**Kick-off: pallet radio shuttle cart**

A warehouse operator with deep-lane racking needs carts that run inside the lanes, drive under a pallet, lift it and carry it along, so that trucks stay out of the rack. The operator runs and repairs its own fleet. Its fitters must be able to change wheels from outside and buy worn drive parts from a catalogue. We plan 300 carts a year.

**The lane is given**
- Running ledges are 60 mm wide, with inner lips 910 mm apart.
- The outer web is upright for 70 mm, then leans out 20 degrees.
- Pallets, 1,200 mm wide and 1,000 mm deep, stand on shelves 148 mm above the running face.
- Cross beams lie 140 mm below the running face where carts are loaded.
- Trucks move the cart between lanes. They enter lengthwise with forks 45 mm thick and 150 mm wide, inner edges 290 mm apart.

**Targets**
- Payload 1,500 kg; 0.8 m/s loaded, 1.1 m/s empty.
- Loaded stop from full speed within 0.6 m.
- At least 15 mm clear under standing pallets, and 15 mm of lift off the shelves, within 2 s.
- Length at most 1,350 mm; mass at most 280 kg with battery.
- Eight hours on a charge; battery change without tools.
- Radio command from the mouth of a 40 m lane.
- Emergency stop at both ends, which no single fault may defeat and a 500 N blow may not break.
- No opening wider than 12 mm to moving drives.
- Dry, dusty warehouse.

With each cart goes a short piece of lane for tests after repair. It gives at least 1.2 m of travel, and its ends must catch a loaded cart at full speed.

We have our own fabrication and machine shop with welding and coating, and regular suppliers for castings, forgings, mouldings, heat treatment, electronics and drive components.

# The design

**What the lane leaves us**

Heights count from the running face. Pallets stand at 148 mm and truck forks pass below the cart, so height is the scarce dimension. At the mass limit the four wheels carry (1,500 + 280) × 9.81 / 4 = 4,365 N each. The lift raises the payload and a deck of about 50 kg: 1,550 × 9.81 = 15.2 kN.

1. **Stroke of 40 mm.** The grip mats lie at 128 mm when lowered and 168 mm when raised. That gives 20 mm of clearance each way, 5 mm more than asked, for wear and rail error.

2. **Four 120 × 50 mm wheels.** Rail bend and tread chamfer leave 45.5 mm of tread bearing: 4,365 / (120 × 45.5) = 0.80 N/mm², about what polyurethane takes. A 100 mm wheel would see 0.96. A 140 mm wheel would leave 8 mm under the pallets. The 120 mm wheel almost touches the lowered deck, so the deck is notched over it. Treads are TPU moulded on steel cores.

3. **Through axles.** The wheel load acts 80 mm outside the bearing: 4,365 × 80 = 349 N m, or 83 N/mm² in the 35 mm journal. Quenched and tempered 42CrMo4 suits this. Sealed UCFL207 flange bearings keep dust out and are catalogue parts. Each wheel comes off outward after one M10 screw.

4. **One driven axle.** A 750 W servo motor gives 2.4 N m. Through 16:1 at 91 % that is 35 N m at the axle, or 582 N at the rail and twice that at peak. Half the loaded weight, about 8.5 kN, rests on this axle, so peak thrust needs a friction of only 0.14, where polyurethane on dry steel gives over 0.2, and a second driven axle is not needed. At 3,000 rpm the wheel runs at 1.18 m/s. A gear motor in line with the axle would split it, so the motor lies beside it and drives through an 08B chain. An encoder on the idle axle shows slip.

5. **Lift by eccentrics, not screws.** Four trapezoidal screws at 35 % efficiency would need 15.2 kN × 0.04 m / 2 s / 0.35 = 870 W, more than the 750 W motor that travel already uses. Four eccentrics with 20 mm throw make the stroke in half a turn. They stop at dead centre, where the load gives no torque.
   - Need at mid stroke: 15.2 kN × 0.020 m = 304 N m, about 340 with friction.
   - Available: 2.4 × 100 × 19/12 × 0.91 = 346 N m rated, 519 peak.
   - Time: 158:1 from 3,000 rpm gives half a turn in 1.6 s.

6. **Cam size follows from the throw.** Throw plus half the 28 mm shaft reach 34 mm from the eccentric's centre. A bearing with 70 mm bore needs a circlip groove of 67 mm diameter, which would break into the shaft bore. The 75 mm bearing leaves 2 mm under its groove. Each bearing rolls under a hardened pad on the deck.

7. **Two 12A chains join the lift.** One drives the rear cam shaft and the other times the front shaft to it. The lift chain pulls 304 / 0.0579 = 5.3 kN before friction, and 340 / 0.0579 = 5.9 kN with it. Jack screws tension both gear motors on sliding plates, and an acetal shoe sets the timing chain.

8. **Deck of S355 sheet on box beams.** Mats stand over the cams, so load goes straight down. With a pallet bearing only at the mats' ends, each 60 × 30 × 4 mm beam sees about 180 N/mm² at mid stroke. The sunk middle lies 16 mm below the mats and takes the battery lid. Two front pins in bronze bushes guide the deck; the rear pins run free, so four guides cannot bind. Collars keep the deck captive.

9. **Welded frame.** Side plates of 12 mm S235 carry all eight flange bearings on fit bolts, in holes reamed after welding. Four rollers steer along the lips with 2 mm of play a side, and their tapered flanks centre the cart as it is set down. Forks bear on rubber pads 64 mm below the running face. Above the cross beams that leaves 140 − 64 − 45 = 31 mm.

10. **Ends that can be hit.** Safety edges stand 45 mm out, 28 mm ahead of the stop button in its moulded recess. Milled aluminium corners meet the lane's buffers. Curtains under the deck leave 11 mm to the side plates.

11. **Supply and control.** A 48 V, 40 Ah lithium iron phosphate pack drops into a flared tray onto a floating socket. A hand plunger locks it under a lid with sliding latches. Two servo drivers, a PLC and a 433 MHz receiver with an aerial at each end are bought. A two-channel safety relay removes drive torque and closes both brakes. Sensors slow the cart to 0.1 m/s before contact. From there the brake needs 4 mm of the safety edge's 24 mm overtravel, and relay and brake together have about 200 ms to act. At 0.2 m/s the brake would need 16 mm and leave them 38 ms. The price is slower approaches. Two slotted ducts carry most of the long control leads clear of the battery cables, and the trunk cable at each end has slack to draw the panel 150 mm off. Nothing electric rides on the deck.

12. **Test lane.** Two folded 4 mm rails, 2,740 mm long, stand on five sleepers and give 1,430 mm of travel. A loaded cart brings 0.5 × 1,740 × 0.8² = 557 J to two 300 J buffers.

**Making, at 300 a year**
- Plates and sheets: laser-cut, folded and tapped where needed, most of them welded. No dedicated press tools.
- Beams, ties, cross members: sawn box section.
- Shafts, cams, wheel cores, guide pins: turned; keyways milled or broached.
- Corners, guide blocks, pads, shoe: milled; pads case-hardened and ground.
- Button recess and aerial pedestal: injection-moulded, with draft.
- Bought: gear motors, bearings, chains, sprockets, controls, battery.

**Assembly**
1. Weld frame and deck, ream their seats, coat.
2. Fit rollers, corners, gear motors on loose plates, ducts and control plate.
3. Build axles and cam shafts on the bench, lower them in, bolt the housings, then lock the grub screws.
4. Fit slot covers and wheels; lay the chains with the cams in step, and tension them.
5. Fit drivers, power parts and battery socket.
6. Lower the deck with its pins and guide blocks, and tighten the blocks from the open ends.
7. Plug in and screw on the end panels; drop in the battery.

**Check against the brief**
- Payload 1,500 kg: to be tested. The lift has only 2 % over its estimated need at rated torque.
- Speeds: met, 0.8 and 1.1 m/s; 3,000 rpm gives 1.18 m/s, and the rated 582 N is 3.4 % of the loaded weight, where polyurethane wheels need about 2 %.
- Loaded stop: met, 557 J / 1,164 N = 0.48 m by the drive at peak torque; the brake alone needs 0.26 m and its closing delay.
- Clearance under straight standing pallets: met, 20 mm. A sag of over 5 mm under load would miss it, so the operator's pallets must be measured. Lift off the shelves: to be tested; of the 20 mm, the beams' ends can sag by about 3 mm, and treads and pallet give too. Stroke time: to be tested under load; 1.6 s at full motor speed leaves 0.4 s for starting and stopping.
- Length: met, 1,200 mm over the safety edges. Mass: met, about 240 kg by estimate.
- Lane and forks: met, 2 mm from wheel to web with the cart askew and the rollers' play used up, 31 mm of height to spare for the forks.
- Eight hours: to be tested with a new pack, missed with an aged one; 1,920 Wh / 220 W = 8.7 h leaves little reserve, and a pack aged to 80 % lasts 7.0 h. We need a larger pack or a lower draw.
- Battery change without tools: met, by finger latches and a hand plunger.
- Radio over 40 m, 500 N blow: to be tested. Emergency stop under a fault: missed; the one travel brake acts through one chain, and the cart rolls on if either fails. A second brake, on the idle axle, must be designed in before release.
- Finger openings: to be tested; the curtain gap is 11 mm.
- Dust: to be tested; shaft bearings are sealed, chains are open.
- Repair: wheel change from outside met. Catalogue parts: met for chains, sprockets and bearings; missed for wheels, wear pads and the chain shoe, which we make. Question to the operator: will you take these three from a numbered spares list that we keep in stock, or must bought ones be designed in? Reaching chains and shaft bearings means removing both end panels and hoisting off the deck.
- Test lane travel: met, 1,430 mm. Overrun: to be tested; each corner's front screw sees about 10 kN. A motor still pushing at peak adds 1,164 N × 0.06 m = 70 J, which passes the buffers' 600 J, so they must be larger.

**Weak spots still open**
- A pallet 100 mm off centre along the lane raises tread pressure to about 1.0 N/mm² and timing chain pull to about 4.7 kN before friction. The TPU's supplier must confirm that pressure, or the tread must change.
- The lift chain's 5.3 to 5.9 kN goes past its fatigue strength of about 5.5 kN. It needs a duplex chain or larger sprockets, whose life must be tested.
- The rear cam shaft has an estimated fatigue safety of 1.4 at the keyway under its left cam, to be worked out for an off-centre pallet too.

**What must be settled before release**
- The edge cannot stop the cart from full speed. The manual therefore makes two things a condition of use: all lanes are fenced, the test lane too, and nobody enters a lane until the battery is out of its cart. The operator has yet to agree to both. With the operator we must still work out where fences and gates stand, and how a cart stranded in its lane is made dead before anyone goes to it. The model doesn't have the fencing.
- Wheels, wear pads and chain shoe miss the need for catalogue parts, and wait for the operator's answer. If bought ones must be designed in, we have to find a 120 × 50 mm wheel that carries 4,365 N, and 5.4 kN under an off-centre pallet, on a keyed 30 mm bore, and to rework the cams' running faces and the chain tensioner around bought parts. The model still has the three that we make.
- The second travel brake, the larger pack or lower draw, the larger buffers and the stronger lift chain drive are still to be designed. The model has none of them.

design.py (build123d, millimetres) builds the pieces and their assembly, and ends with product, the parts list, where each made piece names the folder of its shop programs. Its other words: bodies: what moves as one, the first standing still; joins: how the copies of a body hold; joints: a tree, each at 0 in the pose drawn; lifts_off: kept on by its weight, or free to be pulled out; stops: copies that meet at the end of a range; couples: gears, screws, belts and cables; followers: pushed along until they touch; cables: drawn only; order: each copy with the way it comes from, and how far; show: about six seconds of the product at work; carries: the load of its use; yearly: how many are made in a year; spec: the ratings, loads, sizes and flows of such a product; drives: what moves each axis; tools: tool points with their payload; unit: two parts of one bought reducer or screw; tolerances: datums, sizes and fits that matter, by piece. Part 1 of 4:

FILE: design.py
"""Two-way pallet radio shuttle for 1500 kg, standing in a piece of its lane.

x lies across the lane and y along it. Heights count from the rails' running face, RUN above the floor."""
import math
from functools import cache

from build123d import *


# ---- Chassis
RUN = 300  # running face above the floor
BODY_X, END_Y = 436, 555  # half width and half length of the body
TOP, CREASE, BELLY = 92, -20, -60
BEVEL = CREASE - BELLY  # the end face runs back at 45 degrees under the crease
PANEL_T, SIDE_T, FLOOR_T, BULKHEAD_T, WALL_T, LUG_T = 2, 12, 3, 4, 10, 6  # sheet and plate
INNER_X = BODY_X - SIDE_T
FRAME_TOP = TOP - PANEL_T
PANEL_PLAY, PANEL_X = 0.5, BODY_X - 2  # between end panel and side plates; the panel's half width leaves room for a narrow frame between the corners
FLOOR_Z = BELLY + 6 + FLOOR_T  # upper face of the floor
FORK_GUIDE, FORK_GUIDE_X, FORK_GUIDE_L, FORK_LEAD = (12, 25), 120, 940, 60  # bars on edge that stand between the forks, and the mitre of their ends
FORK_PAD, FORK_PAD_R, FORK_PAD_X = (220, 60, 10), 12, 250  # rubber under the cross members: the forks bear here, 4 below the end panels
BULKHEAD_Y, BULKHEAD_FLANGE = 480, 30  # inner face
BOX_Y = BULKHEAD_Y + BULKHEAD_T  # the end boxes begin here
CROSS, VENT = (60, 20, 2, 4), 6  # cross member: width, height, wall, corner radius; its vent for welding
CROSS_TOP = FLOOR_Z + CROSS[1]
FLANGE_X = -271  # the plane in which the reducers' flanges and the motor wall meet the motor plates
WALL_TOP, WALL_CREST, WALL_SLOT, WALL_PLAY = 85, 97, 41, 5  # the wall is higher between its slots for the cam shafts, and keeps clear of the drive axle
WALL_WINDOW = (130, 70, 5)  # length, height, corner radius

# ---- End face: x and z of each device
SELECTOR, GREEN_LAMP, BUTTON, ROCKER, GAUGE = (-160, 19), (-109, 19), (129, 19), (183, 19), (265, 14)
RED_LAMP, STOP_BUTTON = (-25, 12), (23, 12)
RECESS, RECESS_R, RECESS_Z, RECESS_DEPTH = (92, 44), 6, 12, 22
RECESS_WALL, RECESS_EAR, RECESS_EAR_W = 2.2, 58, 28  # the ears take a 500 N blow on the stop button
DRAFT = 1  # of the mouldings
EYE_X, EYE_Z, EYE_SLOT, EYE_EARS = 385, 32, (50, 14), [(-15, -18), (15, -18)]
RANGER_WINDOW, RANGER_EARS = (34, 22), [(-30, 0), (30, 0)]
GAUGE_WINDOW, GAUGE_EARS = (12, 44), [(-16, 0), (16, 0)]
ROCKER_CUT = (22.2, 30.2)
DEVICE_HOLE = 22.3  # IEC 60947-5-1 panel hole
EAR_T, STUD_L = 3, 8  # mounting ears of the sensors, and the weld studs behind the panel
STUD_FLANGE, STUD_RELIEF = (5.5, 0.8), (6.5, 1)  # ISO 13918 PT M4, and the room for it in an ear
EDGE_Z, EDGE_H, EDGE_DEPTH, EDGE_GAP, EDGE_STUD = 60, 30, 45, 22, 150  # safety edges, 28 ahead of knob and stop button
EDGE_L, EDGE_X = PANEL_X - EDGE_GAP, (PANEL_X + EDGE_GAP) / 2
POST_X, POST_Z, POST_D = 322, 10, 16
POST_L = END_Y - PANEL_T - BOX_Y
POST_HOLE, POST_SPIGOT, POST_THREAD = 10, (9.7, 3), (6, 14, 19)  # a blind thread is given as size, depth and drilled depth
TOP_SCREW_X, TOP_SCREW_Y = (-370, -120, 120, 370), 500
PALLET_EYE_X, PALLET_EYE_Y = 205, 532  # sensors that look up at the pallet
AERIAL_Y, AERIAL, PEDESTAL_FOOT, PEDESTAL_H = 524, (84, 32, 12), (106, 50), 11
PEDESTAL_WALL, PEDESTAL_BOSS, PEDESTAL_RIM = 2.5, 17, 1.5
CORNER_W, CORNER_H, CORNER_L, CORNER_R = 60, 75, 50, 3  # corner guard and corner block
CORNER_SCREWS = [(12, -15), (38, -15)]  # from the end face and from the top
CORNER_THREAD, LOCK_THREAD, LOCK_L = (8, 16, 21), 6, 16  # a set screw locks each of the two sensors
NOTCH_LEG, NOTCH_FOOT, NOTCH_ANGLE, NOTCH_R = 8, 5, 30, 6.5
LANE_EYE, MARK_LOCK = (38, -44), (41, -24)  # holes in the block's face: from the side plate and from the top
MARK_EYE_Y, LANE_EYE_WAY, EYE_BORE, LEAD_HOLE = 25, 41, 12.1, 10  # cross bores: from the end face, and their sizes
LANE_EYE_L, LANE_EYE_SUNK, LANE_LOCK_Y, KNOCK_OUT = 24, 3, 15, 8  # the sensor seats on a shoulder, and is pushed out from behind
JUNCTION, JUNCTION_Y, JUNCTION_SCREW_X = (600, 22, 24), 498, 100  # it stands on the end panel's lower lip
JUNCTION_Z = BELLY + PANEL_T + JUNCTION[2] / 2
PORT_FIRST, PORT_PITCH, PORT_COUNT, PORT_DEPTH, PORT_PLUG = 62.5, 25, 10, 7, (10, 22)  # M8 sockets at each side of the recess, and their plugs
PORTS = {"red": -1, "ranger": -2, "green": -3, "selector": -5, "left pallet": -7, "left edge": -8, "left obstacle": -10, "stop 2": 1, "stop 1": 2, "mark": 3,
         "button": 4, "lane end": 5, "rocker": 6, "right pallet": 7, "right edge": 8, "gauge": 9, "right obstacle": 10}  # counted from the middle
TRUNK, COAX, EDGE_LEAD_HOLE = (270.5, 36), (170, 38), 8  # ways for the cables
TRUNK_GROMMET, COAX_GROMMET, END_PLUG_L = (20, 9.5), (12, 4), 28  # hole and bore

# ---- Deck; its own heights count from the top of the shoulders
DECK_Z, DECK_X, DECK_Y, DECK_T = 165, 502, 475, 3
SHOULDER_X, DIP, DIP_ANGLE = 300, 13, 35
SKIRT_H, SKIRT_ANGLE = 76, 30
SKIN_Y = DECK_Y - DECK_T
ARCH_R, ARCH_DOWN = 68, 59  # wheel arch; its centre lies so far down the skirt from the bend
ARCH_X = 454  # the arch runs on through the shoulder to here, so that no sheet lies over the wheel
BEAM_X, BEAM = 356, (60, 30, 4, 8)  # box section under each shoulder
RIB_Y, RIB_H = (-270, -90, 90, 270), 28  # a cross tie joins the beams at the outer ribs
CURTAIN_X, CURTAIN_H, CURTAIN_NOTCH = 447, 78, 43  # a web under each shoulder overlaps the side plate through the whole stroke
TIE_L = 2 * BEAM_X - BEAM[0]
HATCH, HATCH_R, HATCH_Y, LID, LID_T = (500, 270), 40, 40, (550, 320), 2
LATCH, LATCH_X, LATCH_THROW, LATCH_PAWL, LATCH_PLAY = (50, 40, 12), 258, 6, 4, 0.3  # sliding latches, which stand in notches of the hatch and so locate the lid
MAT = (120, 850, 3)  # it lies right over the cams
PAD, PAD_SCREW_Y, PAD_BORE = (26, 90, 14), 34, (9, 7, 0.5)  # wear pad; its counterbores and their corner radius
PIN_Y, PIN_D, PIN_PLAY, PIN_COLLAR, PIN_THREAD = 445, 25, 0.3, (40, 12), (8, 18, 24)  # the two front pins guide the deck; the rear ones have no bush, and only keep it captive
PIN_SEAT, PIN_SPIGOT, PIN_SCREW_HOLE = (24, 28), (14, 3.5), 20  # diameter and length in the beam's lower and upper wall, which are reamed in line
GUIDE, GUIDE_R, GUIDE_TOP, GUIDE_SCREW_X, GUIDE_THREAD = (60, 58, 28), 15, 42, 19, (8, 18, 23)  # guide blocks
GUIDE_BACK, GUIDE_HOLE = PIN_Y - BULKHEAD_Y, 11  # from the pin to the block's seat; each block finds its place on its pin in these wide holes
BUSH, BUSH_PRESS = (32, 25, 39, 3.5), 0.045  # outside, length, flange and its thickness; r7 in an H7 bore
PIN_TOP = DECK_Z - DECK_T - BEAM[2]
PIN_L = PIN_TOP - (GUIDE_TOP - GUIDE[2] - 3)  # the collar stops 3 under the guide block

# ---- Running gear
WHEEL_D, WHEEL_W, WHEEL_X, AXLE_Y = 120, 50, 460, 350  # WHEEL_X: inner face; 45.5 of each tread bears, at 0.79 N/mm2 under full load
AXLE_Z = WHEEL_D / 2
CORE_D, HUB_L, DISH_D, DISH_R, TREAD_EDGE, CAP = 104, 40, 86, 2, 1.5, (42, 8)
AXLE_D, JOURNAL_D, WHEEL_BORE, JOURNAL_X = 38, 35, 30, 372
SHAFT_D, CAM_BORE, SEAT_D = 35, 28, 25  # of the cam shafts: in the middle, under the cams and in the bearings
SLIP = 0.02  # comes off a shaft that slides into a hub or bearing
AXLE_END = WHEEL_X + HUB_L - 1
AXLE_SLOT, LEAD_IN, EDGE_BREAK, END_THREAD = 45, 1, 0.5, (10, 22, 28)
SHOULDER, BLEND = (90, 0.8), (20, 10)  # angle and root radius of a step in a shaft: where a hub seats, and where nothing does
SLOT_COVER, SLOT_COVER_Z, SLOT_COVER_SCREW_Y = (80, 84, 3), 76, 32  # closes the axle's slot behind each wheel
ROLLER_X, ROLLER_Y, ROLLER_D, ROLLER_W, ROLLER_STUD = 428, 290, 50, 22, 12  # guide rollers
ROLLER_CONE = (6, 10)  # their lower flank is tapered, and centres the cart as it is set down
ROLLER_BLOCK, ROLLER_TONGUE, ROLLER_SCREW_Y, ROLLER_WINDOW = (24, 100, 20), (17, 32), 40, (56, -36, 12)

# ---- Lift
THROW, CAM_D, CAM_L, CAM_FLANGE, CAM_X = 20, 75, 32, (84, 5), 351
CAM_BEARING = (115, 20)  # 6015: outside, width
CAM_SEAT = CAM_D + 0.01  # k6 for the bearing's inner ring
CAM_GROOVE, CAM_CLIP = (72, 2.65), (2.5, 7, 8.4)  # DIN 471 75 x 2.5: its groove; its thickness, width and lugs
SHAFT_GROOVE, SHAFT_CLIP = (26.6, 1.6), (1.5, 3.2, 4.7)  # DIN 471 28 x 1.5, which keeps the cam on its shaft
CAM_BORE_L, CAM_SHOULDER, CAM_RELIEF = 35, (90, 1.6), 2  # the shaft's length at the cam's bore, its shoulder, and the cam's chamfer that clears the root
CAM_Y, CAM_SHAFT_END = 190.5, 422
PAD_X = CAM_X + CAM_FLANGE[1] + CAM_BEARING[1] / 2
PAD_Z = DECK_Z - DECK_T - BEAM[1] - PAD[2]
CAM_Z = PAD_Z - CAM_BEARING[0] / 2 - THROW
SHOE, SHOE_RISE, SHOE_SCREW_Y, SHOE_SCREW_Z = (110, 27, 32), 4, 42, -29  # chain tensioner: length, height, width
TENSIONER_LUG, SHOE_TRAVEL = (110, 76), 40  # the shoe's travel takes up 8 mm of chain
LIFT_EYE_X, LIFT_EYE_POST = 312, (32, 74)
LIFT_EYE_Z = [PIN_TOP - PIN_L - PIN_COLLAR[1] / 2 - 1 - drop for drop in (0, 2 * THROW)]

# ---- Bought drive parts
KEYS = {20: (6, 6, 3.5, 2.8), 28: (8, 7, 4, 3.3), 30: (8, 7, 4, 3.3), 32: (10, 8, 5, 3.3), 35: (10, 8, 5, 3.3), 38: (10, 8, 5, 3.3)}  # DIN 6885: width, height, depth in shaft and hub
KEY_L, LIFT_KEY_L = {20: 25, 28: 25, 30: 32, 32: 36, 35: 36, 38: 36}, 45  # by the shaft's diameter; the key that carries the whole lift is longer
UCFL = {25: (130, 68, 99, 27, 16, 34.1, 14.3, 33.7), 35: (161, 90, 130, 34, 19, 42.9, 17.5, 46.1)}  # length, width, bolts, hub, middle, ring: length, short end, outside
UCFL_FLANGE, UCFL_HOLE, UCFL_GRUB = {25: 14, 35: 15}, 16, {25: (6, 5), 35: (8, 6)}  # grub screws: size, and from the ring's end
FIT_BOLT = (15, 19.5, 42)  # DIN 609 M14: shank, its length, whole length; it sits in a reamed hole of the side plate
CHAINS = {"08B": (12.7, 8.51, 7.2, 7.75, 11.3, 17, 11.8), "12A": (19.05, 11.91, 11.7, 12.57, 17.75, 26.9, 18.1)}  # ISO 606: pitch, roller, tooth, inner width, over inner link, over pins, plate
AXLE_SPROCKET, TRAVEL_SPROCKET = ("08B", 19, AXLE_D, 60, 28), ("08B", 19, 20, 60, 28)  # chain, teeth, bore, hub, length
CAM_SPROCKET, LIFT_SPROCKET, TIMING_SPROCKET = ("12A", 19, SHAFT_D, 80, 35), ("12A", 12, 32, 51, 35), ("12A", 16, SHAFT_D, 75, 35)
TRAVEL_LINKS, LIFT_LINKS, TIMING_LINKS = 34, 46, 56
TRAVEL_CHAIN_X, LIFT_CHAIN_X, TIMING_CHAIN_X = -300, -309, 311
TRAVEL_MOTOR_Z, LIFT_MOTOR_Z, SLACKEN, TAKE_UP = 4, 22, 2, 6  # a gear motor slides so far toward its shaft, and away from it
TRAVEL_PLATE = [(-72, -32), (-44, -32), (-36, -44), (68, -44), (68, -20), (12, 74), (-12, 74), (-72, 4)]  # motor plates: y and z from the motor's axis
LIFT_PLATE = [(-94, -64), (40, -64), (94, -10), (94, 52), (-58, 52), (-58, -10), (-94, -10)]
TRAVEL_CLAMPS, LIFT_CLAMPS = [(0, 62), (-60, -20), (56, -32)], [(-82, -22), (-82, -52), (82, 8), (82, 40)]  # their screws, on the side away from the chains
JACK_LUG, JACK_L = (26, 50, 10), 30  # a jack screw pushes on the edge of each plate
TRAVEL_REDUCER, LIFT_REDUCER = (80, 100, 36, 70, 6, 20, 55), (115, 135, 60, 100, 10, 32, 70)  # outside, length, seal boss, bolt circle, thread, shaft, its length
TRAVEL_RATIO, LIFT_RATIO = 16, 100
MOTOR_SQUARE, MOTOR_L, ENCODER_L, ROTOR, ROTOR_NOSE = 80, 105, 28, (44, 62), 50
TRAVEL_BRAKE, LIFT_BRAKE = (103, 50, 8), (80, 40, 3.2)  # outside, length, N m
MOTOR_SOCKET = (57, 16)  # height of the sockets over the axis, and their size
MOTOR_TORQUE, MOTOR_RPM, GEAR_YIELD = 2.4, 3000, 0.91
# In mm/s. The controller creeps once an obstacle sensor or the distance sensor reports, and from the last rail mark on.
# Loaded, the drive stops in 0.48 m and the brake alone in 0.26 m; from creep the brake stops within the safety edge's travel.
EMPTY_SPEED, LOADED_SPEED, CREEP_SPEED = 1100, 800, 100
TETHER, ENCODER_HUB = 52, (48, 42, 36)  # from the idle axle to the screw of the encoder's torque arm; its hub: outside, length, place of the grub screw
TETHER_STRIP, TETHER_KNEE, TETHER_STEP, TETHER_SLOT = (18, 0.3), 40, 12, 4  # the torque arm: width and thickness, from the axle to its step, the step's height, its slot's travel
ENCODER_X = FLANGE_X - TETHER_STEP

# ---- Electrics, each as length, width, height and x, y
BATTERY, BATTERY_Y = (460, 180, 145), 70
BATTERY_FRONT = BATTERY_Y - BATTERY[1] / 2
DOCK, DOCK_AT, DOCK_ROOM = (60, 36, 39), (66, -2), (92, 50)  # the pack drops onto this socket, and seats only with its notch over it
POLE_X, POLE_Z = (78, 54), -30  # plus and minus
POLE, POLE_TERMINAL = (8, 14), (14, 12)  # diameter and length of a pole's pin; width and height of its terminal
DOCK_PINS = [(0, 9, 12, 9), (-24, 0, 7, 20), (24, 0, 7, 20)]  # x, y, diameter, length: data plug, guide pins
LATCH_POST, LATCH_POST_X, LATCH_RAMP, PLUNGER_Z = (25, 130), 160, 60, 40  # square bar and its height in the middle; its mitred top leads the pack in
PLUNGER, PLUNGER_PITCH, PLUNGER_PIN, PLUNGER_KNOB = (16, 26, 19, 8), 1.5, (8, 8), (31, 29)  # index plunger: thread, its length, hexagon, its height; pin and its travel
TRAY_T, TRAY_PLAY, TRAY_WALL, TRAY_FLARE, TRAY_BAY = 3, 2, 30, (12, 30), (18, 177)  # the flare's width and angle; the gap for socket and post
DRIVER, DRIVER_AT = (130, 80, 45), [(170, -272), (170, -125)]
FUSE, FUSE_AT = (50, 50, 48), (66, -440)
CONTACTOR, CONTACTOR_AT = (56, 50, 65), (184, -440)
PRECHARGE, PRECHARGE_AT = (40, 40, 30), (262, -450)
RESISTOR, RESISTOR_AT = (36, 140, 15), (375, 0)
CONVERTER, CONVERTER_AT = (120, 70, 44), (-130, -435)
PLC, PLC_AT = (130, 90, 75), (60, 275)
RELAY, RELAY_AT = (45, 90, 95), (-80, 275)
RECEIVER, RECEIVER_AT = (70, 66, 30), (198, 287)
TILT, TILT_AT = (50, 40, 20), (-175, 275)
READER, READER_AT, READER_Z = (40, 50, 30), (-385, 0), -39
FINGER_GAP = 11  # no opening to the drives is wider
READER_WINDOW = (44, FINGER_GAP)
FOOT_EAR = 7  # from a case to the screws in its feet
PLATE, PLATE_Y, MOUNT, MOUNT_AT = (510, 240, 3), 342, (20, 25), [(x, y) for x in (-238, 238) for y in (-105, 105)]
PLATE_Z = FLOOR_Z + MOUNT[1] + PLATE[2]
BOARD, BOARD_AT, STANDOFF_L, STANDOFF_HOLE = (200, 80, 1.6), (60, 420), 12, 4.2
BOARD_HOLES = [(x, y) for x in (-95, 0, 95) for y in (-35, 35)]
BOARD_Z = PLATE_Z - PLATE[2] + STANDOFF_L
SOCKETS = {"supply": (-82, 20), "encoder": (-82, -4), "relay": (-62, -24), "plc": (0, -20), "receiver": (39, -27), "rear": (-42, 22), "front": (42, 22), "drivers": (67, 11),
           "coil": (87, -22), "lift brake": (84, -11), "travel brake": (84, 0), "deck up": (84, 12), "deck down": (84, 23)}  # plugs on the interface board
DUCT, NARROW_DUCT, DUCT_L, DUCT_T, DUCT_X = (30, 25), (20, 20), 730, 1.5, (278.5, -338)  # at the right and at the left
CLIP_X, POWER_Z = sum(POLE_X) / 2, FLOOR_Z + 34  # the clip that holds both battery leads

RAIL_L, RAIL_T, RAIL_END, SUPPORTS = 2740, 4, 950, 5
RAIL_X, LEDGE, RAIL_LIP, RAIL_KNEE, RAIL_H, RAIL_LEAN, RAIL_SHELF = 455, 60, 55, 70, 148, 20, 55
MARKS, MARK_L, MARK_Z = [s * (RAIL_L / 2 - y) for s in (-1, 1) for y in (300, 735)], 30, (21, 86)
RAIL_HOLE, RAIL_HOLE_PITCH = 5, 25  # a row of small holes runs along the lip, and one along the leaning web
SLEEPER, SLEEPER_L, FOOT_X = (50, 50, 3, 6), 1240, 550
SLEEPER_TOP = -140  # all sleepers lie as low as those at a loading place, where forks of 45 pass under the cart
FOOT_BASE, FOOT_ANCHORS = (150, 50, 8), (110, 13)  # the anchors, and the rack that takes the lane's thrust, are left out
CLEAT_L, RAIL_BOLT_Z, RAIL_RELIEF = 38, -41, 0.6  # the bracket stands clear of the rail's web and shelf
WEB_BOLT_Z, WEB_CLEAT_H = 105, 44  # the upper screws tie the brackets, and with them the end stops, to the rail
BRACKET_T, FOOT_ARCH = 10, (50, 45)  # plate of brackets and cleats; the bracket's arch over the foot's nut
STOP, STOP_R, STOP_BOLTS = (120, 150, 12), 45, [(82, -20), (82, 25)]  # from the rail's lip
BUFFER, BUFFER_AT, BUFFER_PLATE = (54, 64, 100), (30, 44), 4  # a pair takes the 560 J of a loaded cart in 60 mm, at 10 kN each
LANE_Y = RAIL_END - RAIL_L / 2
BRACKET_Y = RAIL_L / 2 - BRACKET_T / 2  # the end brackets are flush with the rails' ends
CLEAT_Y = (BRACKET_T + CLEAT_L) / 2  # from a bracket to the middle of its cleat
RAIL_BOLT_Y = [(BRACKET_Y - CLEAT_Y) * (2 * k / (SUPPORTS - 1) - 1) for k in range(SUPPORTS)]
TRAVEL = [RAIL_END - RAIL_L + BUFFER[2] + END_Y, RAIL_END - BUFFER[2] - END_Y]

# ---- Standard screws
PITCH = {3: 0.5, 4: 0.7, 5: 0.8, 6: 1, 8: 1.25, 10: 1.5, 12: 1.75, 14: 2, 16: 2}
CLEAR = {3: 3.4, 4: 4.5, 5: 5.5, 6: 6.6, 8: 9, 10: 11, 12: 12.5, 14: 15, 16: 17.5}
CAP_HEAD = {4: (7, 3), 5: (8.5, 4), 6: (10, 5), 8: (13, 6), 10: (16, 8)}  # ISO 4762: head, key
BUTTON_HEAD = {3: (5.7, 1.65, 2), 4: (7.6, 2.2, 2.5), 5: (9.5, 2.75, 3), 6: (10.5, 3.3, 4), 8: (14, 4.4, 5)}  # ISO 7380: head, height, key
HEXAGON = {4: (7, 2.8, 3.2), 8: (13, 5.3, 6.8), 12: (18, 7.5, 10.8), 14: (21, 8.8, 12.8), 16: (24, 10, 14.8)}  # across flats, bolt head, nut
WASHER = {6: (6.4, 12, 1.6), 8: (8.4, 16, 1.6), 10: (10.5, 20, 2)}  # ISO 7089
SUNK_HEAD = (22.4, 6.2)  # ISO 10642 M10
LOCK_NUT = {4: (6.6, 5)}  # ISO 10511: collar, height
TAPPING_PILOT = 3.3  # for a 4.2 screw in 2 mm steel

LOW = (Align.CENTER, Align.CENTER, Align.MIN)
HIGH = (Align.CENTER, Align.CENTER, Align.MAX)
BOTH = (1, -1)


def tan(angle):
    return math.tan(math.radians(angle))


def sin(angle):
    return math.sin(math.radians(angle))


def cos(angle):
    return math.cos(math.radians(angle))


def mirrored(half):
    """A whole outline from its right half."""
    return [*half, *[(-u, v) for u, v in reversed(half)]]


def strip(line, thickness, radius):
    """The section of a bent sheet. The line is one of its faces, and the metal lies to the left of it."""
    points = [Vector(p) for p in line]
    ways = [(b - a).normalized() for a, b in zip(points, points[1:])]
    lefts = [Vector(-w.Y, w.X) for w in ways]
    other = [p + (a + b) * (thickness / (1 + a.dot(b))) for p, a, b in zip(points, [lefts[0], *lefts], [*lefts, lefts[-1]])]
    with BuildSketch() as section:
        Polygon(*[(p.X, p.Y) for p in points + other[::-1]], align=None)
        for k in range(1, len(points) - 1):
            outer, inner = (points[k], other[k]) if ways[k - 1].cross(ways[k]).Z > 0 else (other[k], points[k])
            fillet(section.vertices().sort_by_distance(outer)[0], radius + thickness)
            fillet(section.vertices().sort_by_distance(inner)[0], radius)
    return section.sketch


def box_section(width, height, wall, radius):
    with BuildSketch() as section:
        RectangleRounded(width, height, radius)
        RectangleRounded(width - 2 * wall, height - 2 * wall, radius - wall, mode=Mode.SUBTRACT)
    return section.sketch


def feet(case, at=(0, 0)):
    """The two screws that hold a bought case by its feet."""
    return [(at[0] + s * (case[0] / 2 + FOOT_EAR), at[1] + s * (case[1] / 2 - FOOT_EAR)) for s in BOTH]


def pitch_radius(sprocket):
    return CHAINS[sprocket[0]][0] / 2 / sin(180 / sprocket[1])


def centres(first, second, links):
    """The distance between two sprockets at which a chain of so many links is taut."""
    pitch, distance = CHAINS[first[0]][0], 1000
    for _ in range(20):
        lean = math.asin((pitch_radius(first) - pitch_radius(second)) / distance)
        distance = (links - first[1] * (0.5 + lean / math.pi) - second[1] * (0.5 - lean / math.pi)) * pitch / 2 / math.cos(lean)
    return distance


def key_place(sprocket):
    """From the plane of a sprocket's teeth to the middle of its length."""
    return (sprocket[4] - CHAINS[sprocket[0]][2]) / 2


def bolt_circle(reducer):
    return [(u * reducer[3] / 2 * sin(45), v * reducer[3] / 2 * sin(45)) for u in BOTH for v in BOTH]


TRAVEL_MOTOR_Y = -AXLE_Y + math.sqrt(centres(AXLE_SPROCKET, TRAVEL_SPROCKET, TRAVEL_LINKS) ** 2 - (AXLE_Z - TRAVEL_MOTOR_Z) ** 2)
LIFT_MOTOR_Y = CAM_Y - math.sqrt(centres(CAM_SPROCKET, LIFT_SPROCKET, LIFT_LINKS) ** 2 - (CAM_Z - LIFT_MOTOR_Z) ** 2)
GEAR_MOTORS = [(TRAVEL_REDUCER, TRAVEL_MOTOR_Y, TRAVEL_MOTOR_Z), (LIFT_REDUCER, LIFT_MOTOR_Y, LIFT_MOTOR_Z)]
CLAMPS = [[(y + u, z + v) for u, v in places] for (_, y, z), places in zip(GEAR_MOTORS, (TRAVEL_CLAMPS, LIFT_CLAMPS))]
JACKS = [(TRAVEL_MOTOR_Y + min(TRAVEL_PLATE)[0], CROSS_TOP + JACK_LUG[1] / 2, -1), (LIFT_MOTOR_Y + max(LIFT_PLATE)[0], LIFT_MOTOR_Z, 1)]  # the tip's y and z, and the way to the head
JACK_X, JACK_GAP = FLANGE_X - WALL_T / 2, JACK_L - JACK_LUG[2] - HEXAGON[8][2] - TAKE_UP  # the gap lies between plate and lug
SHOE_TOP = CAM_Z - pitch_radius(TIMING_SPROCKET) - CHAINS[TIMING_SPROCKET[0]][6] / 2 - 0.3  # a new chain runs just clear of the shoe
SHOE_HOLES = [(0, s * SHOE_SCREW_Y, SHOE_SCREW_Z - SHOE_TOP) for s in BOTH]
CORNERS = [(1, -1), (-1, -1), (1, 1), (-1, 1)]  # front right, front left, rear right, rear left

# ---- Outlines
DECK_LINE = mirrored([(DECK_X - SKIRT_H * tan(SKIRT_ANGLE), -SKIRT_H), (DECK_X, 0), (SHOULDER_X, 0), (SHOULDER_X - DIP / tan(DIP_ANGLE), -DIP)])
NOTCH = [(NOTCH_FOOT, -CORNER_H), (CORNER_W - NOTCH_LEG, -CORNER_H), (CORNER_W - NOTCH_LEG, (CORNER_W - NOTCH_LEG - NOTCH_FOOT) / tan(NOTCH_ANGLE) - CORNER_H)]
RAIL_TOP_X = LEDGE + (RAIL_H - RAIL_KNEE) * tan(RAIL_LEAN)
RAIL_LINE = [(RAIL_TOP_X + RAIL_SHELF, RAIL_H), (RAIL_TOP_X, RAIL_H), (LEDGE, RAIL_KNEE), (LEDGE, 0), (0, 0), (0, -RAIL_LIP)]
WEB_BOLT_X = LEDGE + (WEB_BOLT_Z - RAIL_KNEE) * tan(RAIL_LEAN)

# ---- Hole patterns
BEARING_BOLTS = [(s * y + e * UCFL[d][2] / 2, z) for d, y, z in ((JOURNAL_D, AXLE_Y, AXLE_Z), (SEAT_D, CAM_Y, CAM_Z)) for s in (-1, 1) for e in BOTH]
ROLLER_BOLTS = [(s * ROLLER_Y + e * ROLLER_SCREW_Y, 0) for s in (-1, 1) for e in BOTH]
SLOT_COVER_SCREWS = [(s * AXLE_Y + e * SLOT_COVER_SCREW_Y, SLOT_COVER_Z) for s in (-1, 1) for e in BOTH]
FLOOR_STUDS = [p for case, at in [*[(DRIVER, at) for at in DRIVER_AT], (FUSE, FUSE_AT), (CONTACTOR, CONTACTOR_AT), (CONVERTER, CONVERTER_AT), (READER, READER_AT),
                                  (PRECHARGE, PRECHARGE_AT), (RESISTOR, RESISTOR_AT), (DOCK, DOCK_AT)] for p in feet(case, at)]
PLATE_STUDS = [p for case, at in ((PLC, PLC_AT), (RELAY, RELAY_AT), (RECEIVER, RECEIVER_AT), (TILT, TILT_AT)) for p in feet(case, (at[0], at[1] - PLATE_Y))]
PLATE_STANDOFFS = [(BOARD_AT[0] + x, BOARD_AT[1] - PLATE_Y + y) for x, y in BOARD_HOLES]
PANEL_STUDS = [*[(s * EYE_X + u, EYE_Z + v) for s in BOTH for u, v in EYE_EARS], *[(u, EDGE_Z + v) for u, v in RANGER_EARS],
               *[(GAUGE[0] + u, GAUGE[1] + v) for u, v in GAUGE_EARS], *[(s * RECESS_EAR, RECESS_Z) for s in BOTH]]
EDGE_STUDS = [(s * EDGE_X + e * EDGE_STUD, EDGE_Z) for s in BOTH for e in BOTH]
PORT_X = {s * (k + 1): s * (PORT_FIRST + k * PORT_PITCH) for s in BOTH for k in range(PORT_COUNT)}
RAIL_HOLES = [y for y in (RAIL_HOLE_PITCH * k for k in range(-RAIL_L // 2 // RAIL_HOLE_PITCH + 1, RAIL_L // 2 // RAIL_HOLE_PITCH + 1)) if min(abs(y - bolt) for bolt in RAIL_BOLT_Y) > 18]
GUIDE_SCREWS = [(s * BEAM_X + e * GUIDE_SCREW_X, GUIDE_TOP - GUIDE[2] / 2) for s in BOTH for e in BOTH]
PAD_SCREWS = [(PAD_X - BEAM_X, s * CAM_Y + e * PAD_SCREW_Y) for s in (-1, 1) for e in BOTH]
WHEEL_KEY_X, CAM_KEY_X = (WHEEL_X + AXLE_END) / 2, CAM_X + CAM_L / 2
AXLE_KEY_X = TRAVEL_CHAIN_X - key_place(AXLE_SPROCKET)
LIFT_KEY_X, TIMING_KEY_X = LIFT_CHAIN_X - key_place(CAM_SPROCKET), TIMING_CHAIN_X + key_place(TIMING_SPROCKET)
IDLE_AXLE_KEYS = [(s * WHEEL_KEY_X, WHEEL_BORE, KEY_L[WHEEL_BORE]) for s in BOTH]  # place, diameter, length
DRIVE_AXLE_KEYS = [*IDLE_AXLE_KEYS, (AXLE_KEY_X, AXLE_D, KEY_L[AXLE_D])]
FRONT_SHAFT_KEYS = [*[(s * CAM_KEY_X, CAM_BORE, KEY_L[CAM_BORE]) for s in BOTH], (TIMING_KEY_X, SHAFT_D, KEY_L[SHAFT_D])]
REAR_SHAFT_KEYS = [*FRONT_SHAFT_KEYS, (LIFT_KEY_X, SHAFT_D, LIFT_KEY_L)]
AXLE_STEPS = [(JOURNAL_X, JOURNAL_D - SLIP, *BLEND), (WHEEL_X, WHEEL_BORE - SLIP, *SHOULDER)]  # where each thinner length begins, its diameter, and the step's form
CAM_SHAFT_STEPS = [(CAM_X, CAM_BORE - SLIP, *CAM_SHOULDER), (CAM_X + CAM_BORE_L, SEAT_D - SLIP, *SHOULDER)]
CAM_SHAFT_GROOVE = (CAM_X + CAM_L, *SHAFT_GROOVE)


# ================================================================ Welded frame

def make_side_plate():
    """Lies from x = 0 outward. The axles drop into its open slots; the deck's aprons sink into the narrow ones."""
    end, bottom = END_Y - PANEL_T - PANEL_PLAY, BELLY + PANEL_T + PANEL_PLAY
    sunk = DECK_Z - SKIRT_H - 2 * THROW - 5
    with BuildPart() as plate:
        with BuildSketch(Plane.YZ):
            Polygon(*mirrored([(END_Y - BEVEL - 1, bottom), (end, CREASE + 1), (end, FRAME_TOP - 3), (end - 3, FRAME_TOP)]), align=None)
            for s in BOTH:
                with Locations((s * (DECK_Y - DECK_T / 2), sunk + 50)):
                    SlotOverall(100, FINGER_GAP, rotation=90, mode=Mode.SUBTRACT)
                with Locations((s * AXLE_Y, AXLE_Z + 50)):
                    SlotCenterToCenter(100, AXLE_SLOT, rotation=90, mode=Mode.SUBTRACT)
                with Locations((s * ROLLER_Y, (ROLLER_WINDOW[1] + ROLLER_WINDOW[2]) / 2)):
                    RectangleRounded(ROLLER_WINDOW[0], ROLLER_WINDOW[2] - ROLLER_WINDOW[1], 4, mode=Mode.SUBTRACT)
                with Locations((s * CAM_Y, CAM_Z)):
                    Circle(SEAT_D / 2 + 7.5, mode=Mode.SUBTRACT)
                with Locations([(s * (END_Y - y), TOP + z) for y, z in CORNER_SCREWS]):
                    Circle(CLEAR[8] / 2, mode=Mode.SUBTRACT)
            with Locations((MARK_EYE_Y - END_Y, TOP + MARK_LOCK[1]), (LANE_EYE_WAY - END_Y, TOP + LANE_EYE[1])):  # leads of the corner block
                Circle(LEAD_HOLE / 2, mode=Mode.SUBTRACT)
            with Locations(BEARING_BOLTS):
                Circle(FIT_BOLT[0] / 2, mode=Mode.SUBTRACT)
            with Locations((0, READER_Z)):  # at the left the bar code reader looks at the rail
                SlotOverall(*READER_WINDOW, mode=Mode.SUBTRACT)
            with Locations([(s * SHOE_SCREW_Y, SHOE_SCREW_Z + SHOE_TRAVEL / 2) for s in BOTH]):  # at the right a driver follows the tensioner's screws all the way
                SlotCenterToCenter(SHOE_TRAVEL, FINGER_GAP, rotation=90, mode=Mode.SUBTRACT)
            with Locations(ROLLER_BOLTS):
                Circle(8 / 2, mode=Mode.SUBTRACT)
            with Locations(SLOT_COVER_SCREWS):
                Circle(5 / 2, mode=Mode.SUBTRACT)
        extrude(amount=SIDE_T)
    return plate.part


def make_slot_cover():
    """Keeps dirt out of the axle's slot, and fingers out of the notch in the deck's curtain."""
    with BuildPart() as cover:
        with BuildSketch():
            RectangleRounded(*SLOT_COVER[:2], 6)
            with Locations((0, AXLE_Z - SLOT_COVER_Z)):
                Circle(JOURNAL_D / 2 + 2, mode=Mode.SUBTRACT)
            with GridLocations(2 * SLOT_COVER_SCREW_Y, 0, 2, 1):
                Circle(CLEAR[5] / 2, mode=Mode.SUBTRACT)
        extrude(amount=SLOT_COVER[2])
    return cover.part


def make_floor():
    with BuildPart() as floor:
        with BuildSketch():
            Rectangle(2 * INNER_X, 2 * BOX_Y)
            with Locations(FLOOR_STUDS):  # for clinch studs, which leave the fork channels smooth
                Circle(4 / 2, mode=Mode.SUBTRACT)
            with Locations([(x, PLATE_Y + y) for x, y in MOUNT_AT]):
                Circle(6 / 2, mode=Mode.SUBTRACT)
        extrude(amount=-FLOOR_T)
    return floor.part


def make_bulkhead():
    """Its inner face is y = 0, and its flange points to the end of the cart."""
    with BuildPart() as bulkhead:
        with BuildSketch(Plane.YZ):
            add(strip([(0, FLOOR_Z), (0, FRAME_TOP), (-BULKHEAD_FLANGE, FRAME_TOP)], BULKHEAD_T, BULKHEAD_T))
        extrude(amount=INNER_X, both=True)
        with BuildSketch(Plane.XZ):
            for d, places in ((GUIDE_HOLE, GUIDE_SCREWS), (POST_HOLE, [(s * POST_X, POST_Z) for s in BOTH]), (TRUNK_GROMMET[0], [TRUNK]), (COAX_GROMMET[0], [COAX])):
                with Locations(places):
                    Circle(d / 2)
        extrude(amount=BULKHEAD_T, mode=Mode.SUBTRACT)
        with Locations([(x, BULKHEAD_Y - TOP_SCREW_Y, FRAME_TOP) for x in TOP_SCREW_X]):
            Hole(4 / 2, BULKHEAD_T)
    return bulkhead.part


def make_cross_member():
    with BuildPart() as member:
        with BuildSketch(Plane.YZ):
            add(box_section(*CROSS))
        extrude(amount=INNER_X, both=True)
        with Locations([(x, 0, CROSS[1] / 2) for x in (*DUCT_X, CLIP_X)]):
            Hole(TAPPING_PILOT / 2, CROSS[2])
        with Locations((0, 0, CROSS[1] / 2)):
            Hole(VENT / 2, CROSS[2])
    return member.part


def make_fork_guide():
    """Its flank at +x guides a fork, and its mitred ends lead the fork's tip there."""
    half, lead = FORK_GUIDE[0] / 2, FORK_GUIDE[0] / 2 * tan(FORK_LEAD)
    with BuildPart() as guide:
        with BuildSketch():
            Polygon((-half, -FORK_GUIDE_L / 2 - lead), (half, lead - FORK_GUIDE_L / 2), (half, FORK_GUIDE_L / 2 - lead), (-half, FORK_GUIDE_L / 2 + lead), align=None)
        extrude(amount=FORK_GUIDE[1] / 2, both=True)
    return guide.part


def make_fork_pad():
    with BuildPart() as pad:
        with BuildSketch():
            RectangleRounded(*FORK_PAD[:2], FORK_PAD_R)
        extrude(amount=FORK_PAD[2])
    return pad.part


def make_motor_wall():
    """Both motor plates slide on its face x = 0. The reducers pass through its long holes, and the clamping screws through its slots."""
    rear, rise = AXLE_Y - CROSS[0] / 2, AXLE_D / 2 + WALL_PLAY - AXLE_Y
    nose, window = (y + way * JACK_GAP for y, _, way in JACKS)
    with BuildPart() as wall:
        with BuildSketch(Plane.YZ) as outline:
            Polygon((nose, CROSS_TOP), (-rear, CROSS_TOP), (-rear, FLOOR_Z), (rear, FLOOR_Z), (rear, WALL_TOP), (CAM_Y, WALL_TOP), (CAM_Y, WALL_CREST), (-CAM_Y, WALL_CREST),
                    (-CAM_Y, WALL_TOP), (rise, WALL_TOP), (rise, CROSS_TOP + JACK_LUG[1]), (nose, CROSS_TOP + JACK_LUG[1]), align=None)
            fillet([outline.vertices().sort_by_distance((y, WALL_TOP, 0))[0] for y in (rear, rise)], 10)
            with Locations([(s * CAM_Y, CAM_Z + 50) for s in BOTH]):
                SlotCenterToCenter(100, WALL_SLOT, rotation=90, mode=Mode.SUBTRACT)
            with Locations((window + WALL_WINDOW[0] / 2, LIFT_MOTOR_Z)):
                RectangleRounded(*WALL_WINDOW, mode=Mode.SUBTRACT)
            for (reducer, y, z), clamps, (_, _, way) in zip(GEAR_MOTORS, CLAMPS, JACKS):
                with Locations((way * (SLACKEN - TAKE_UP) / 2, 0)):
                    with Locations((y, z)):
                        SlotCenterToCenter(SLACKEN + TAKE_UP, reducer[0] + 2, mode=Mode.SUBTRACT)
                    with Locations(clamps):
                        SlotCenterToCenter(SLACKEN + TAKE_UP, CLEAR[10], mode=Mode.SUBTRACT)
            with Locations((AXLE_Y - TETHER, AXLE_Z)):
                Circle(5 / 2, mode=Mode.SUBTRACT)
        extrude(amount=WALL_T)
    return wall.part


def motor_plate(corners, reducer, clamps):
    """The reducer is piloted in it and screwed to its face x = 0; its tapped holes take the clamping screws."""
    with BuildPart() as plate:
        with BuildSketch(Plane.YZ) as outline:
            Polygon(*corners, align=None)
            fillet(outline.vertices(), 5)
            Circle(reducer[2] / 2 + 0.2, mode=Mode.SUBTRACT)
            for d, places in ((CLEAR[reducer[4]], bolt_circle(reducer)), (10, clamps)):
                with Locations(places):
                    Circle(d / 2, mode=Mode.SUBTRACT)
        extrude(amount=-WALL_T)
    return plate.part


def make_travel_motor_plate():
    return motor_plate(TRAVEL_PLATE, TRAVEL_REDUCER, TRAVEL_CLAMPS)


def make_lift_motor_plate():
    return motor_plate(LIFT_PLATE, LIFT_REDUCER, LIFT_CLAMPS)


def make_jack_lug():
    """Welded across an edge of the motor wall; the jack screw's axis is z."""
    with BuildPart() as lug:
        with BuildSketch():
            with Locations((FLANGE_X + WALL_T - JACK_X, 0)):
                Rectangle(*JACK_LUG[:2], align=(Align.MAX, Align.CENTER))
            Circle(8 / 2, mode=Mode.SUBTRACT)
        extrude(amount=JACK_LUG[2] / 2, both=True)
    return lug.part


def make_battery_tray():
    """Its flared walls lead the pack in from 14 aside."""
    x, y = BATTERY[0] / 2 + TRAY_PLAY, BATTERY[1] / 2 + TRAY_PLAY
    flare, angle = TRAY_FLARE
    with BuildPart() as tray:
        Box(2 * (x - TRAY_T), 2 * (y - TRAY_T), TRAY_T, align=LOW)
        for plane, half, reach in ((Plane.XZ, x, y), (Plane.YZ, y, x)):
            with BuildSketch(plane):
                add(strip(mirrored([(half + flare, TRAY_WALL + flare / tan(angle)), (half, TRAY_WALL), (half, TRAY_T)]), TRAY_T, TRAY_T))
            extrude(amount=reach - 3 * TRAY_T, both=True)
        with Locations((sum(TRAY_BAY) / 2, DOCK_ROOM[1] - BATTERY[1] / 2, 0)):
            Box(TRAY_BAY[1] - TRAY_BAY[0], y, y, align=(Align.CENTER, Align.MAX, Align.MIN), mode=Mode.SUBTRACT)
    return tray.part


def make_latch_post():
    """Stands on z = 0 in front of the pack, and carries the index plunger that locks it."""
    half, rise = LATCH_POST[0] / 2, LATCH_POST[0] / 2 * tan(LATCH_RAMP)
    with BuildPart() as post:
        with BuildSketch(Plane.YZ):
            Polygon((-half, 0), (half, 0), (half, LATCH_POST[1] - rise), (-half, LATCH_POST[1] + rise), align=None)
        extrude(amount=half, both=True)
        with Locations(Location((0, -half, PLUNGER_Z - FLOOR_Z), (90, 0, 0))):
            Hole(PLUNGER[0] / 2)
    return post.part


def make_tensioner_lug():
    with BuildPart() as lug:
        with BuildSketch(Plane.YZ) as outline:
            Rectangle(*TENSIONER_LUG, align=(Align.CENTER, Align.MIN))
            fillet(outline.vertices().group_by(Axis.Y)[-1], 5)
            with Locations([(s * SHOE_SCREW_Y, SHOE_SCREW_Z - FLOOR_Z + SHOE_TRAVEL / 2) for s in BOTH]):
                SlotCenterToCenter(SHOE_TRAVEL, CLEAR[6], rotation=90, mode=Mode.SUBTRACT)
        extrude(amount=LUG_T)
    return lug.part


def make_sensor_post():
    """Holds the two inductive sensors that see a guide pin's collar at the top and the bottom of the stroke."""
    with BuildPart() as post:
        with BuildSketch(Plane.YZ) as outline:
            Rectangle(*LIFT_EYE_POST, align=(Align.CENTER, Align.MIN))
            fillet(outline.vertices().group_by(Axis.Y)[-1], 5)
            with Locations([(0, z - FLOOR_Z) for z in LIFT_EYE_Z]):
                Circle(CLEAR[12] / 2, mode=Mode.SUBTRACT)
        extrude(amount=LUG_T)
    return post.part


# ================================================================ Ends

def make_end_panel():
    """Its face is y = 0."""
    with BuildPart() as panel:
        with BuildSketch(Plane.YZ):
            add(strip([(END_Y - BULKHEAD_Y, TOP), (0, TOP), (0, CREASE), (BEVEL, BELLY), (END_Y - BOX_Y - 2, BELLY)], PANEL_T, PANEL_T))
        extrude(amount=PANEL_X, both=True)
        with BuildSketch(Plane.XZ):
            for d, places in ((DEVICE_HOLE, [SELECTOR, GREEN_LAMP, BUTTON]), (CLEAR[6], [(s * POST_X, POST_Z) for s in BOTH]),
                              (CLEAR[4], EDGE_STUDS), (EDGE_LEAD_HOLE, [(s * EDGE_X, EDGE_Z) for s in BOTH])):
                with Locations(places):
                    Circle(d / 2)
            for size, radius, at in ((RECESS, RECESS_R, (0, RECESS_Z)), (RANGER_WINDOW, 3, (0, EDGE_Z)), (GAUGE_WINDOW, 2, GAUGE), (ROCKER_CUT, 0.5, ROCKER)):
                with Locations(at):
                    RectangleRounded(*size, radius)
            with Locations([(s * EYE_X, EYE_Z) for s in BOTH]):
                SlotOverall(*EYE_SLOT)
        extrude(amount=-PANEL_T, mode=Mode.SUBTRACT)
        with BuildSketch(Plane.XY.offset(TOP)):
            for d, places in ((CLEAR[5], [(x, END_Y - TOP_SCREW_Y) for x in TOP_SCREW_X]), (18.5, [(s * PALLET_EYE_X, END_Y - PALLET_EYE_Y) for s in BOTH]),
                              (CLEAR[12], [(0, END_Y - AERIAL_Y)])):
                with Locations(places):
                    Circle(d / 2)
        extrude(amount=-PANEL_T, mode=Mode.SUBTRACT)
        with Locations([(s * JUNCTION_SCREW_X, END_Y - JUNCTION_Y, BELLY + PANEL_T) for s in BOTH]):
            Hole(CLEAR[4] / 2, PANEL_T)
    return panel.part


def make_panel_post():
    """Its spigot sits in the bulkhead, to which it is welded; the end panel is screwed to its top."""
    with BuildPart() as post:
        Cylinder(POST_D / 2, POST_L, align=LOW)
        Cylinder(POST_SPIGOT[0] / 2, POST_SPIGOT[1], align=HIGH)
        ends = post.edges().filter_by(GeomType.CIRCLE).group_by(Axis.Z)
        chamfer(ends[0] + ends[-1], EDGE_BREAK)
        add(tapped(*POST_THREAD).moved(Pos(0, 0, POST_L)), mode=Mode.SUBTRACT)
    return post.part


def tapped(size, depth, drilled):
    """A blind tapped hole, down from z = 0, with its drilled end and the drill's point."""
    core = round(size - PITCH[size] + 0.001, 1) / 2
    with BuildPart() as hole:
        with BuildSketch(Plane.XZ):
            Polygon((0, 0), (0, -drilled - core * tan(20)), (core, -drilled), (core, -depth), (size / 2, -depth), (size / 2, 0), align=None)
        revolve(axis=Axis.Z)
    return hole.part


def make_corner_guard():
    """The open corner at the left of each end. The origin is its upper front corner on the side plate."""
    with BuildPart() as guard:
        with BuildSketch(Plane.XZ) as outline:
            Rectangle(CORNER_W, CORNER_H, align=(Align.MAX, Align.MAX))
            fillet(outline.vertices().group_by(Axis.X)[0], CORNER_R)
            with BuildSketch(mode=Mode.PRIVATE) as notch:
                Polygon(*[(-x, z) for x, z in NOTCH[::-1]], align=None)
                fillet(notch.vertices().sort_by(Axis.Y)[-1], NOTCH_R)
            add(notch.sketch, mode=Mode.SUBTRACT)
        extrude(amount=-CORNER_L)
        for y, z in CORNER_SCREWS:
            add(tapped(*CORNER_THREAD).moved(Location((0, y, z), (0, 90, 0))), mode=Mode.SUBTRACT)
    return guard.part


def make_corner_block():
    """The closed corner at the right of each end: one sensor looks ahead for the lane's end, one aside for the marks in the rail."""
    with BuildPart() as block:
        with BuildSketch(Plane.XZ) as outline:
            Rectangle(CORNER_W, CORNER_H, align=(Align.MIN, Align.MAX))
            fillet(outline.vertices().group_by(Axis.X)[-1], CORNER_R)
        extrude(amount=-CORNER_L)
        for y, z in CORNER_SCREWS:
            add(tapped(*CORNER_THREAD).moved(Location((0, y, z), (0, -90, 0))), mode=Mode.SUBTRACT)
        with Locations(Location((0, MARK_EYE_Y, MARK_LOCK[1]), (0, 90, 0))):
            Cylinder(EYE_BORE / 2, CORNER_W, align=LOW, mode=Mode.SUBTRACT)
        with Locations(Location((0, LANE_EYE_WAY, LANE_EYE[1]), (0, 90, 0))):
            Cylinder(LEAD_HOLE / 2, LANE_EYE[0], align=LOW, mode=Mode.SUBTRACT)
        with Locations(Location((LANE_EYE[0], 0, LANE_EYE[1]), (90, 0, 0))):
            CounterBoreHole(KNOCK_OUT / 2, EYE_BORE / 2, LANE_EYE_SUNK + LANE_EYE_L)
        with Locations(Location((LANE_EYE[0], LANE_LOCK_Y, LANE_EYE[1]), (0, 90, 0))):
            Cylinder(LOCK_THREAD / 2, CORNER_W, align=LOW, mode=Mode.SUBTRACT)
        with Locations(Location((MARK_LOCK[0], 0, MARK_LOCK[1]), (90, 0, 0))):
            Cylinder(LOCK_THREAD / 2, MARK_EYE_Y, align=HIGH, mode=Mode.SUBTRACT)
    return block.part


def make_button_recess():
    """A cup behind the panel's window; its rim is z = 0."""
    deep = RECESS_DEPTH - PANEL_T
    with BuildPart() as cup:
        with BuildSketch():
            RectangleRounded(RECESS[0] + 2 * RECESS_WALL, RECESS[1] + 2 * RECESS_WALL, RECESS_R + RECESS_WALL)
        extrude(amount=-deep - PANEL_T, taper=DRAFT)
        with BuildSketch():
            SlotCenterToCenter(2 * RECESS_EAR, RECESS_EAR_W)
            with Locations([(s * RECESS_EAR, 0) for s in BOTH]):
                Circle(CLEAR[4] / 2, mode=Mode.SUBTRACT)
        extrude(amount=-EAR_T)
        with Locations([(s * RECESS_EAR, 0) for s in BOTH]):
            Hole(STUD_RELIEF[0] / 2, STUD_RELIEF[1])
        with BuildSketch():
            RectangleRounded(*RECESS, RECESS_R)
        extrude(amount=-deep, taper=DRAFT, mode=Mode.SUBTRACT)
        fillet(cup.edges().group_by(Axis.Z)[0], 3)
        fillet(cup.faces().filter_by(Plane.XY).sort_by(Axis.Z)[1].edges(), 1)
        with Locations([(x, z - RECESS_Z, 0) for x, z in (RED_LAMP, STOP_BUTTON)]):
            Hole(DEVICE_HOLE / 2 + 0.1)
    return cup.part

def make_aerial_pedestal():
    with BuildPart() as pedestal:
        with BuildSketch():
            RectangleRounded(*PEDESTAL_FOOT, 6)
        extrude(amount=PEDESTAL_RIM)
        with BuildSketch(Plane.XY.offset(PEDESTAL_RIM)):
            RectangleRounded(*PEDESTAL_FOOT, 6)
        with BuildSketch(Plane.XY.offset(PEDESTAL_H)):
            RectangleRounded(*AERIAL[:2], 4)
        loft(ruled=True)
        with BuildSketch():  # cored from below
            RectangleRounded(*[size - 2 * PEDESTAL_WALL for size in PEDESTAL_FOOT], 4)
        with BuildSketch(Plane.XY.offset(PEDESTAL_H - PEDESTAL_WALL)):
            RectangleRounded(*[size - 1 for size in AERIAL[:2]], 3)
        loft(ruled=True, mode=Mode.SUBTRACT)
        Cone(PEDESTAL_BOSS / 2, PEDESTAL_BOSS / 2 + PEDESTAL_H * tan(DRAFT), PEDESTAL_H, align=LOW)
        Cone(CLEAR[12] / 2 + PEDESTAL_H * tan(DRAFT), CLEAR[12] / 2, PEDESTAL_H, align=LOW, mode=Mode.SUBTRACT)
    return pedestal.part


# ================================================================ Deck

def make_deck_skin():
    setback = 2 * DECK_T * tan(45 + SKIRT_ANGLE / 2)  # from the corner to where the bend begins
    gap = 2 * math.sqrt(ARCH_R ** 2 - ARCH_DOWN ** 2)
    with BuildPart() as skin:
        with BuildSketch(Plane.XZ):
            add(strip(DECK_LINE, DECK_T, DECK_T))
        extrude(amount=SKIN_Y, both=True)
        for u, v in CORNERS:  # wheel arches, which run right through the bend
            down = Vector(-u * sin(SKIRT_ANGLE), 0, -cos(SKIRT_ANGLE))
            bend_end = Vector(u * DECK_X, v * AXLE_Y, 0) + down * setback
            with BuildSketch(Plane(bend_end, x_dir=down, z_dir=(u * cos(SKIRT_ANGLE), 0, -sin(SKIRT_ANGLE)))):
                with Locations((ARCH_DOWN, 0)):
                    Circle(ARCH_R)
                Rectangle(2 * ARCH_R, 3 * ARCH_R, align=(Align.MAX, Align.CENTER), mode=Mode.SUBTRACT)
                Rectangle(setback, gap, align=(Align.MAX, Align.CENTER))
            extrude(amount=1.2 * DECK_T, both=True, mode=Mode.SUBTRACT)
            with Locations((u * (DECK_X - setback + 5), v * AXLE_Y, 0)):
                Box(20, gap, 2 * setback * cos(SKIRT_ANGLE), mode=Mode.SUBTRACT)
        with BuildSketch():
            with Locations([(u * DECK_X, v * AXLE_Y) for u, v in CORNERS]):
                RectangleRounded(2 * (DECK_X - ARCH_X), gap, 6)
        extrude(amount=-DECK_T, mode=Mode.SUBTRACT)
        with BuildSketch():
            with Locations((0, HATCH_Y)):
                RectangleRounded(*HATCH, HATCH_R)
                RectangleRounded(2 * (LATCH_X + LATCH_PLAY), LATCH[1] + 4 * LATCH_PLAY, 2)
            with Locations([(u * BEAM_X, v * PIN_Y) for u, v in CORNERS]):
                Circle(PIN_SCREW_HOLE / 2)
        extrude(amount=-DIP - DECK_T, mode=Mode.SUBTRACT)
    return skin.part


def make_deck_apron():
    with BuildPart() as apron:
        with BuildSketch(Plane.XZ) as outline:
            Polygon(*DECK_LINE, align=None)
            fillet(outline.vertices(), DECK_T)
        extrude(amount=DECK_T)
    return apron.part


def make_deck_beam():
    with BuildPart() as beam:
        with BuildSketch(Plane.XZ):
            add(box_section(*BEAM))
        extrude(amount=SKIN_Y, both=True)
        for d, z, places in ((PIN_SPIGOT[0], BEAM[1] / 2, [(0, s * PIN_Y) for s in BOTH]), (PIN_SEAT[0], BEAM[2] - BEAM[1] / 2, [(0, s * PIN_Y) for s in BOTH]), (4, BEAM[2] - BEAM[1] / 2, PAD_SCREWS)):
            with BuildSketch(Plane.XY.offset(z)):
                with Locations(places):
                    Circle(d / 2)
            extrude(amount=-BEAM[2], mode=Mode.SUBTRACT)
    return beam.part


def make_deck_tie():
    with BuildPart() as tie:
        with BuildSketch(Plane.YZ):
            add(box_section(*CROSS))
        extrude(amount=TIE_L / 2, both=True)
        with Locations(Location((0, 0, -CROSS[1] / 2), (180, 0, 0))):
            Hole(VENT / 2, CROSS[2])
    return tie.part


def make_deck_rib():
    """Joins the beam to the curtain; the origin is the beam's upper outer corner."""
    with BuildPart() as rib:
        with BuildSketch(Plane.XZ):
            Rectangle(CURTAIN_X - BEAM_X - BEAM[0] / 2, RIB_H, align=(Align.MIN, Align.MAX))
        extrude(amount=DECK_T / 2, both=True)
    return rib.part


def make_deck_curtain():
    """Stiffens the shoulder and keeps fingers from the cams and chains. It hangs from z = 0, and its notches clear the axles."""
    with BuildPart() as curtain:
        with BuildSketch(Plane.YZ):
            Rectangle(2 * SKIN_Y, CURTAIN_H, align=(Align.CENTER, Align.MAX))
            with Locations([(s * AXLE_Y, AXLE_Z + THROW - DECK_Z + DECK_T) for s in BOTH]):
                SlotCenterToCenter(2 * THROW, CURTAIN_NOTCH, rotation=90, mode=Mode.SUBTRACT)
        extrude(amount=DECK_T)
    return curtain.part


def make_battery_lid():
    with BuildPart() as lid:
        with BuildSketch():
            RectangleRounded(*LID, 15)
            with GridLocations(2 * LATCH_X - LATCH[0] - LATCH_THROW, 0, 2, 1):
                RectangleRounded(LATCH[0] + LATCH_THROW + 2 * LATCH_PLAY, LATCH[1] + 2 * LATCH_PLAY, 2, mode=Mode.SUBTRACT)
        extrude(amount=LID_T)
    return lid.part


def make_grip_mat():
    with BuildPart() as mat:
        with BuildSketch():
            RectangleRounded(*MAT[:2], 12)
        extrude(amount=MAT[2])
    return mat.part


def make_wear_pad():
    """The cam's bearing rolls on its face z = 0."""
    with BuildPart() as pad:
        with BuildSketch():
            RectangleRounded(*PAD[:2], 4)
        extrude(amount=-PAD[2])
        with Locations([(0, s * PAD_SCREW_Y) for s in BOTH]):
            CounterBoreHole(CLEAR[4] / 2, PAD_BORE[0] / 2, PAD_BORE[1])
        fillet([face.outer_wire().edge() for face in pad.faces().filter_by(Plane.XY).group_by(Axis.Z)[1]], PAD_BORE[2])
    return pad.part


def make_guide_pin():
    """Its shoulder, z = 0, seats under the beam's upper wall. The collar keeps the deck captive."""
    spigot, seat, shank, collar = (PIN_SPIGOT[0] - SLIP) / 2, (PIN_SEAT[0] - SLIP) / 2, (PIN_D - PIN_PLAY) / 2, PIN_COLLAR[0] / 2
    top, end = PIN_SPIGOT[1], -PIN_L - PIN_COLLAR[1]
    with BuildPart() as pin:
        with BuildSketch(Plane.XZ):
            Polygon((0, top), (0, end), (collar - LEAD_IN, end), (collar, end + LEAD_IN), (collar, -PIN_L), (shank, -PIN_L), (shank, -PIN_SEAT[1] - LEAD_IN), (seat, -PIN_SEAT[1]),
                    (seat, -LEAD_IN), (seat - LEAD_IN, 0), (spigot, 0), (spigot, top - EDGE_BREAK), (spigot - EDGE_BREAK, top), align=None)
        revolve(axis=Axis.Z)
        add(tapped(*PIN_THREAD).moved(Pos(0, 0, top)), mode=Mode.SUBTRACT)
    return pin.part


def make_guide_block():
    """The bush's axis is z, and the face at -y seats on the bulkhead."""
    with BuildPart() as block:
        with BuildSketch() as outline:
            with Locations((0, GUIDE_BACK + GUIDE[1] / 2)):
                Rectangle(*GUIDE[:2])
            fillet(outline.vertices().group_by(Axis.Y)[-1], GUIDE_R)
            Circle(BUSH[0] / 2, mode=Mode.SUBTRACT)
        extrude(amount=-GUIDE[2])
        chamfer(block.faces().sort_by(Axis.Z)[-1].inner_wires()[0].edges(), EDGE_BREAK)
        for s in BOTH:
            add(tapped(*GUIDE_THREAD).moved(Location((s * GUIDE_SCREW_X, GUIDE_BACK, -GUIDE[2] / 2), (90, 0, 0))), mode=Mode.SUBTRACT)
    return block.part
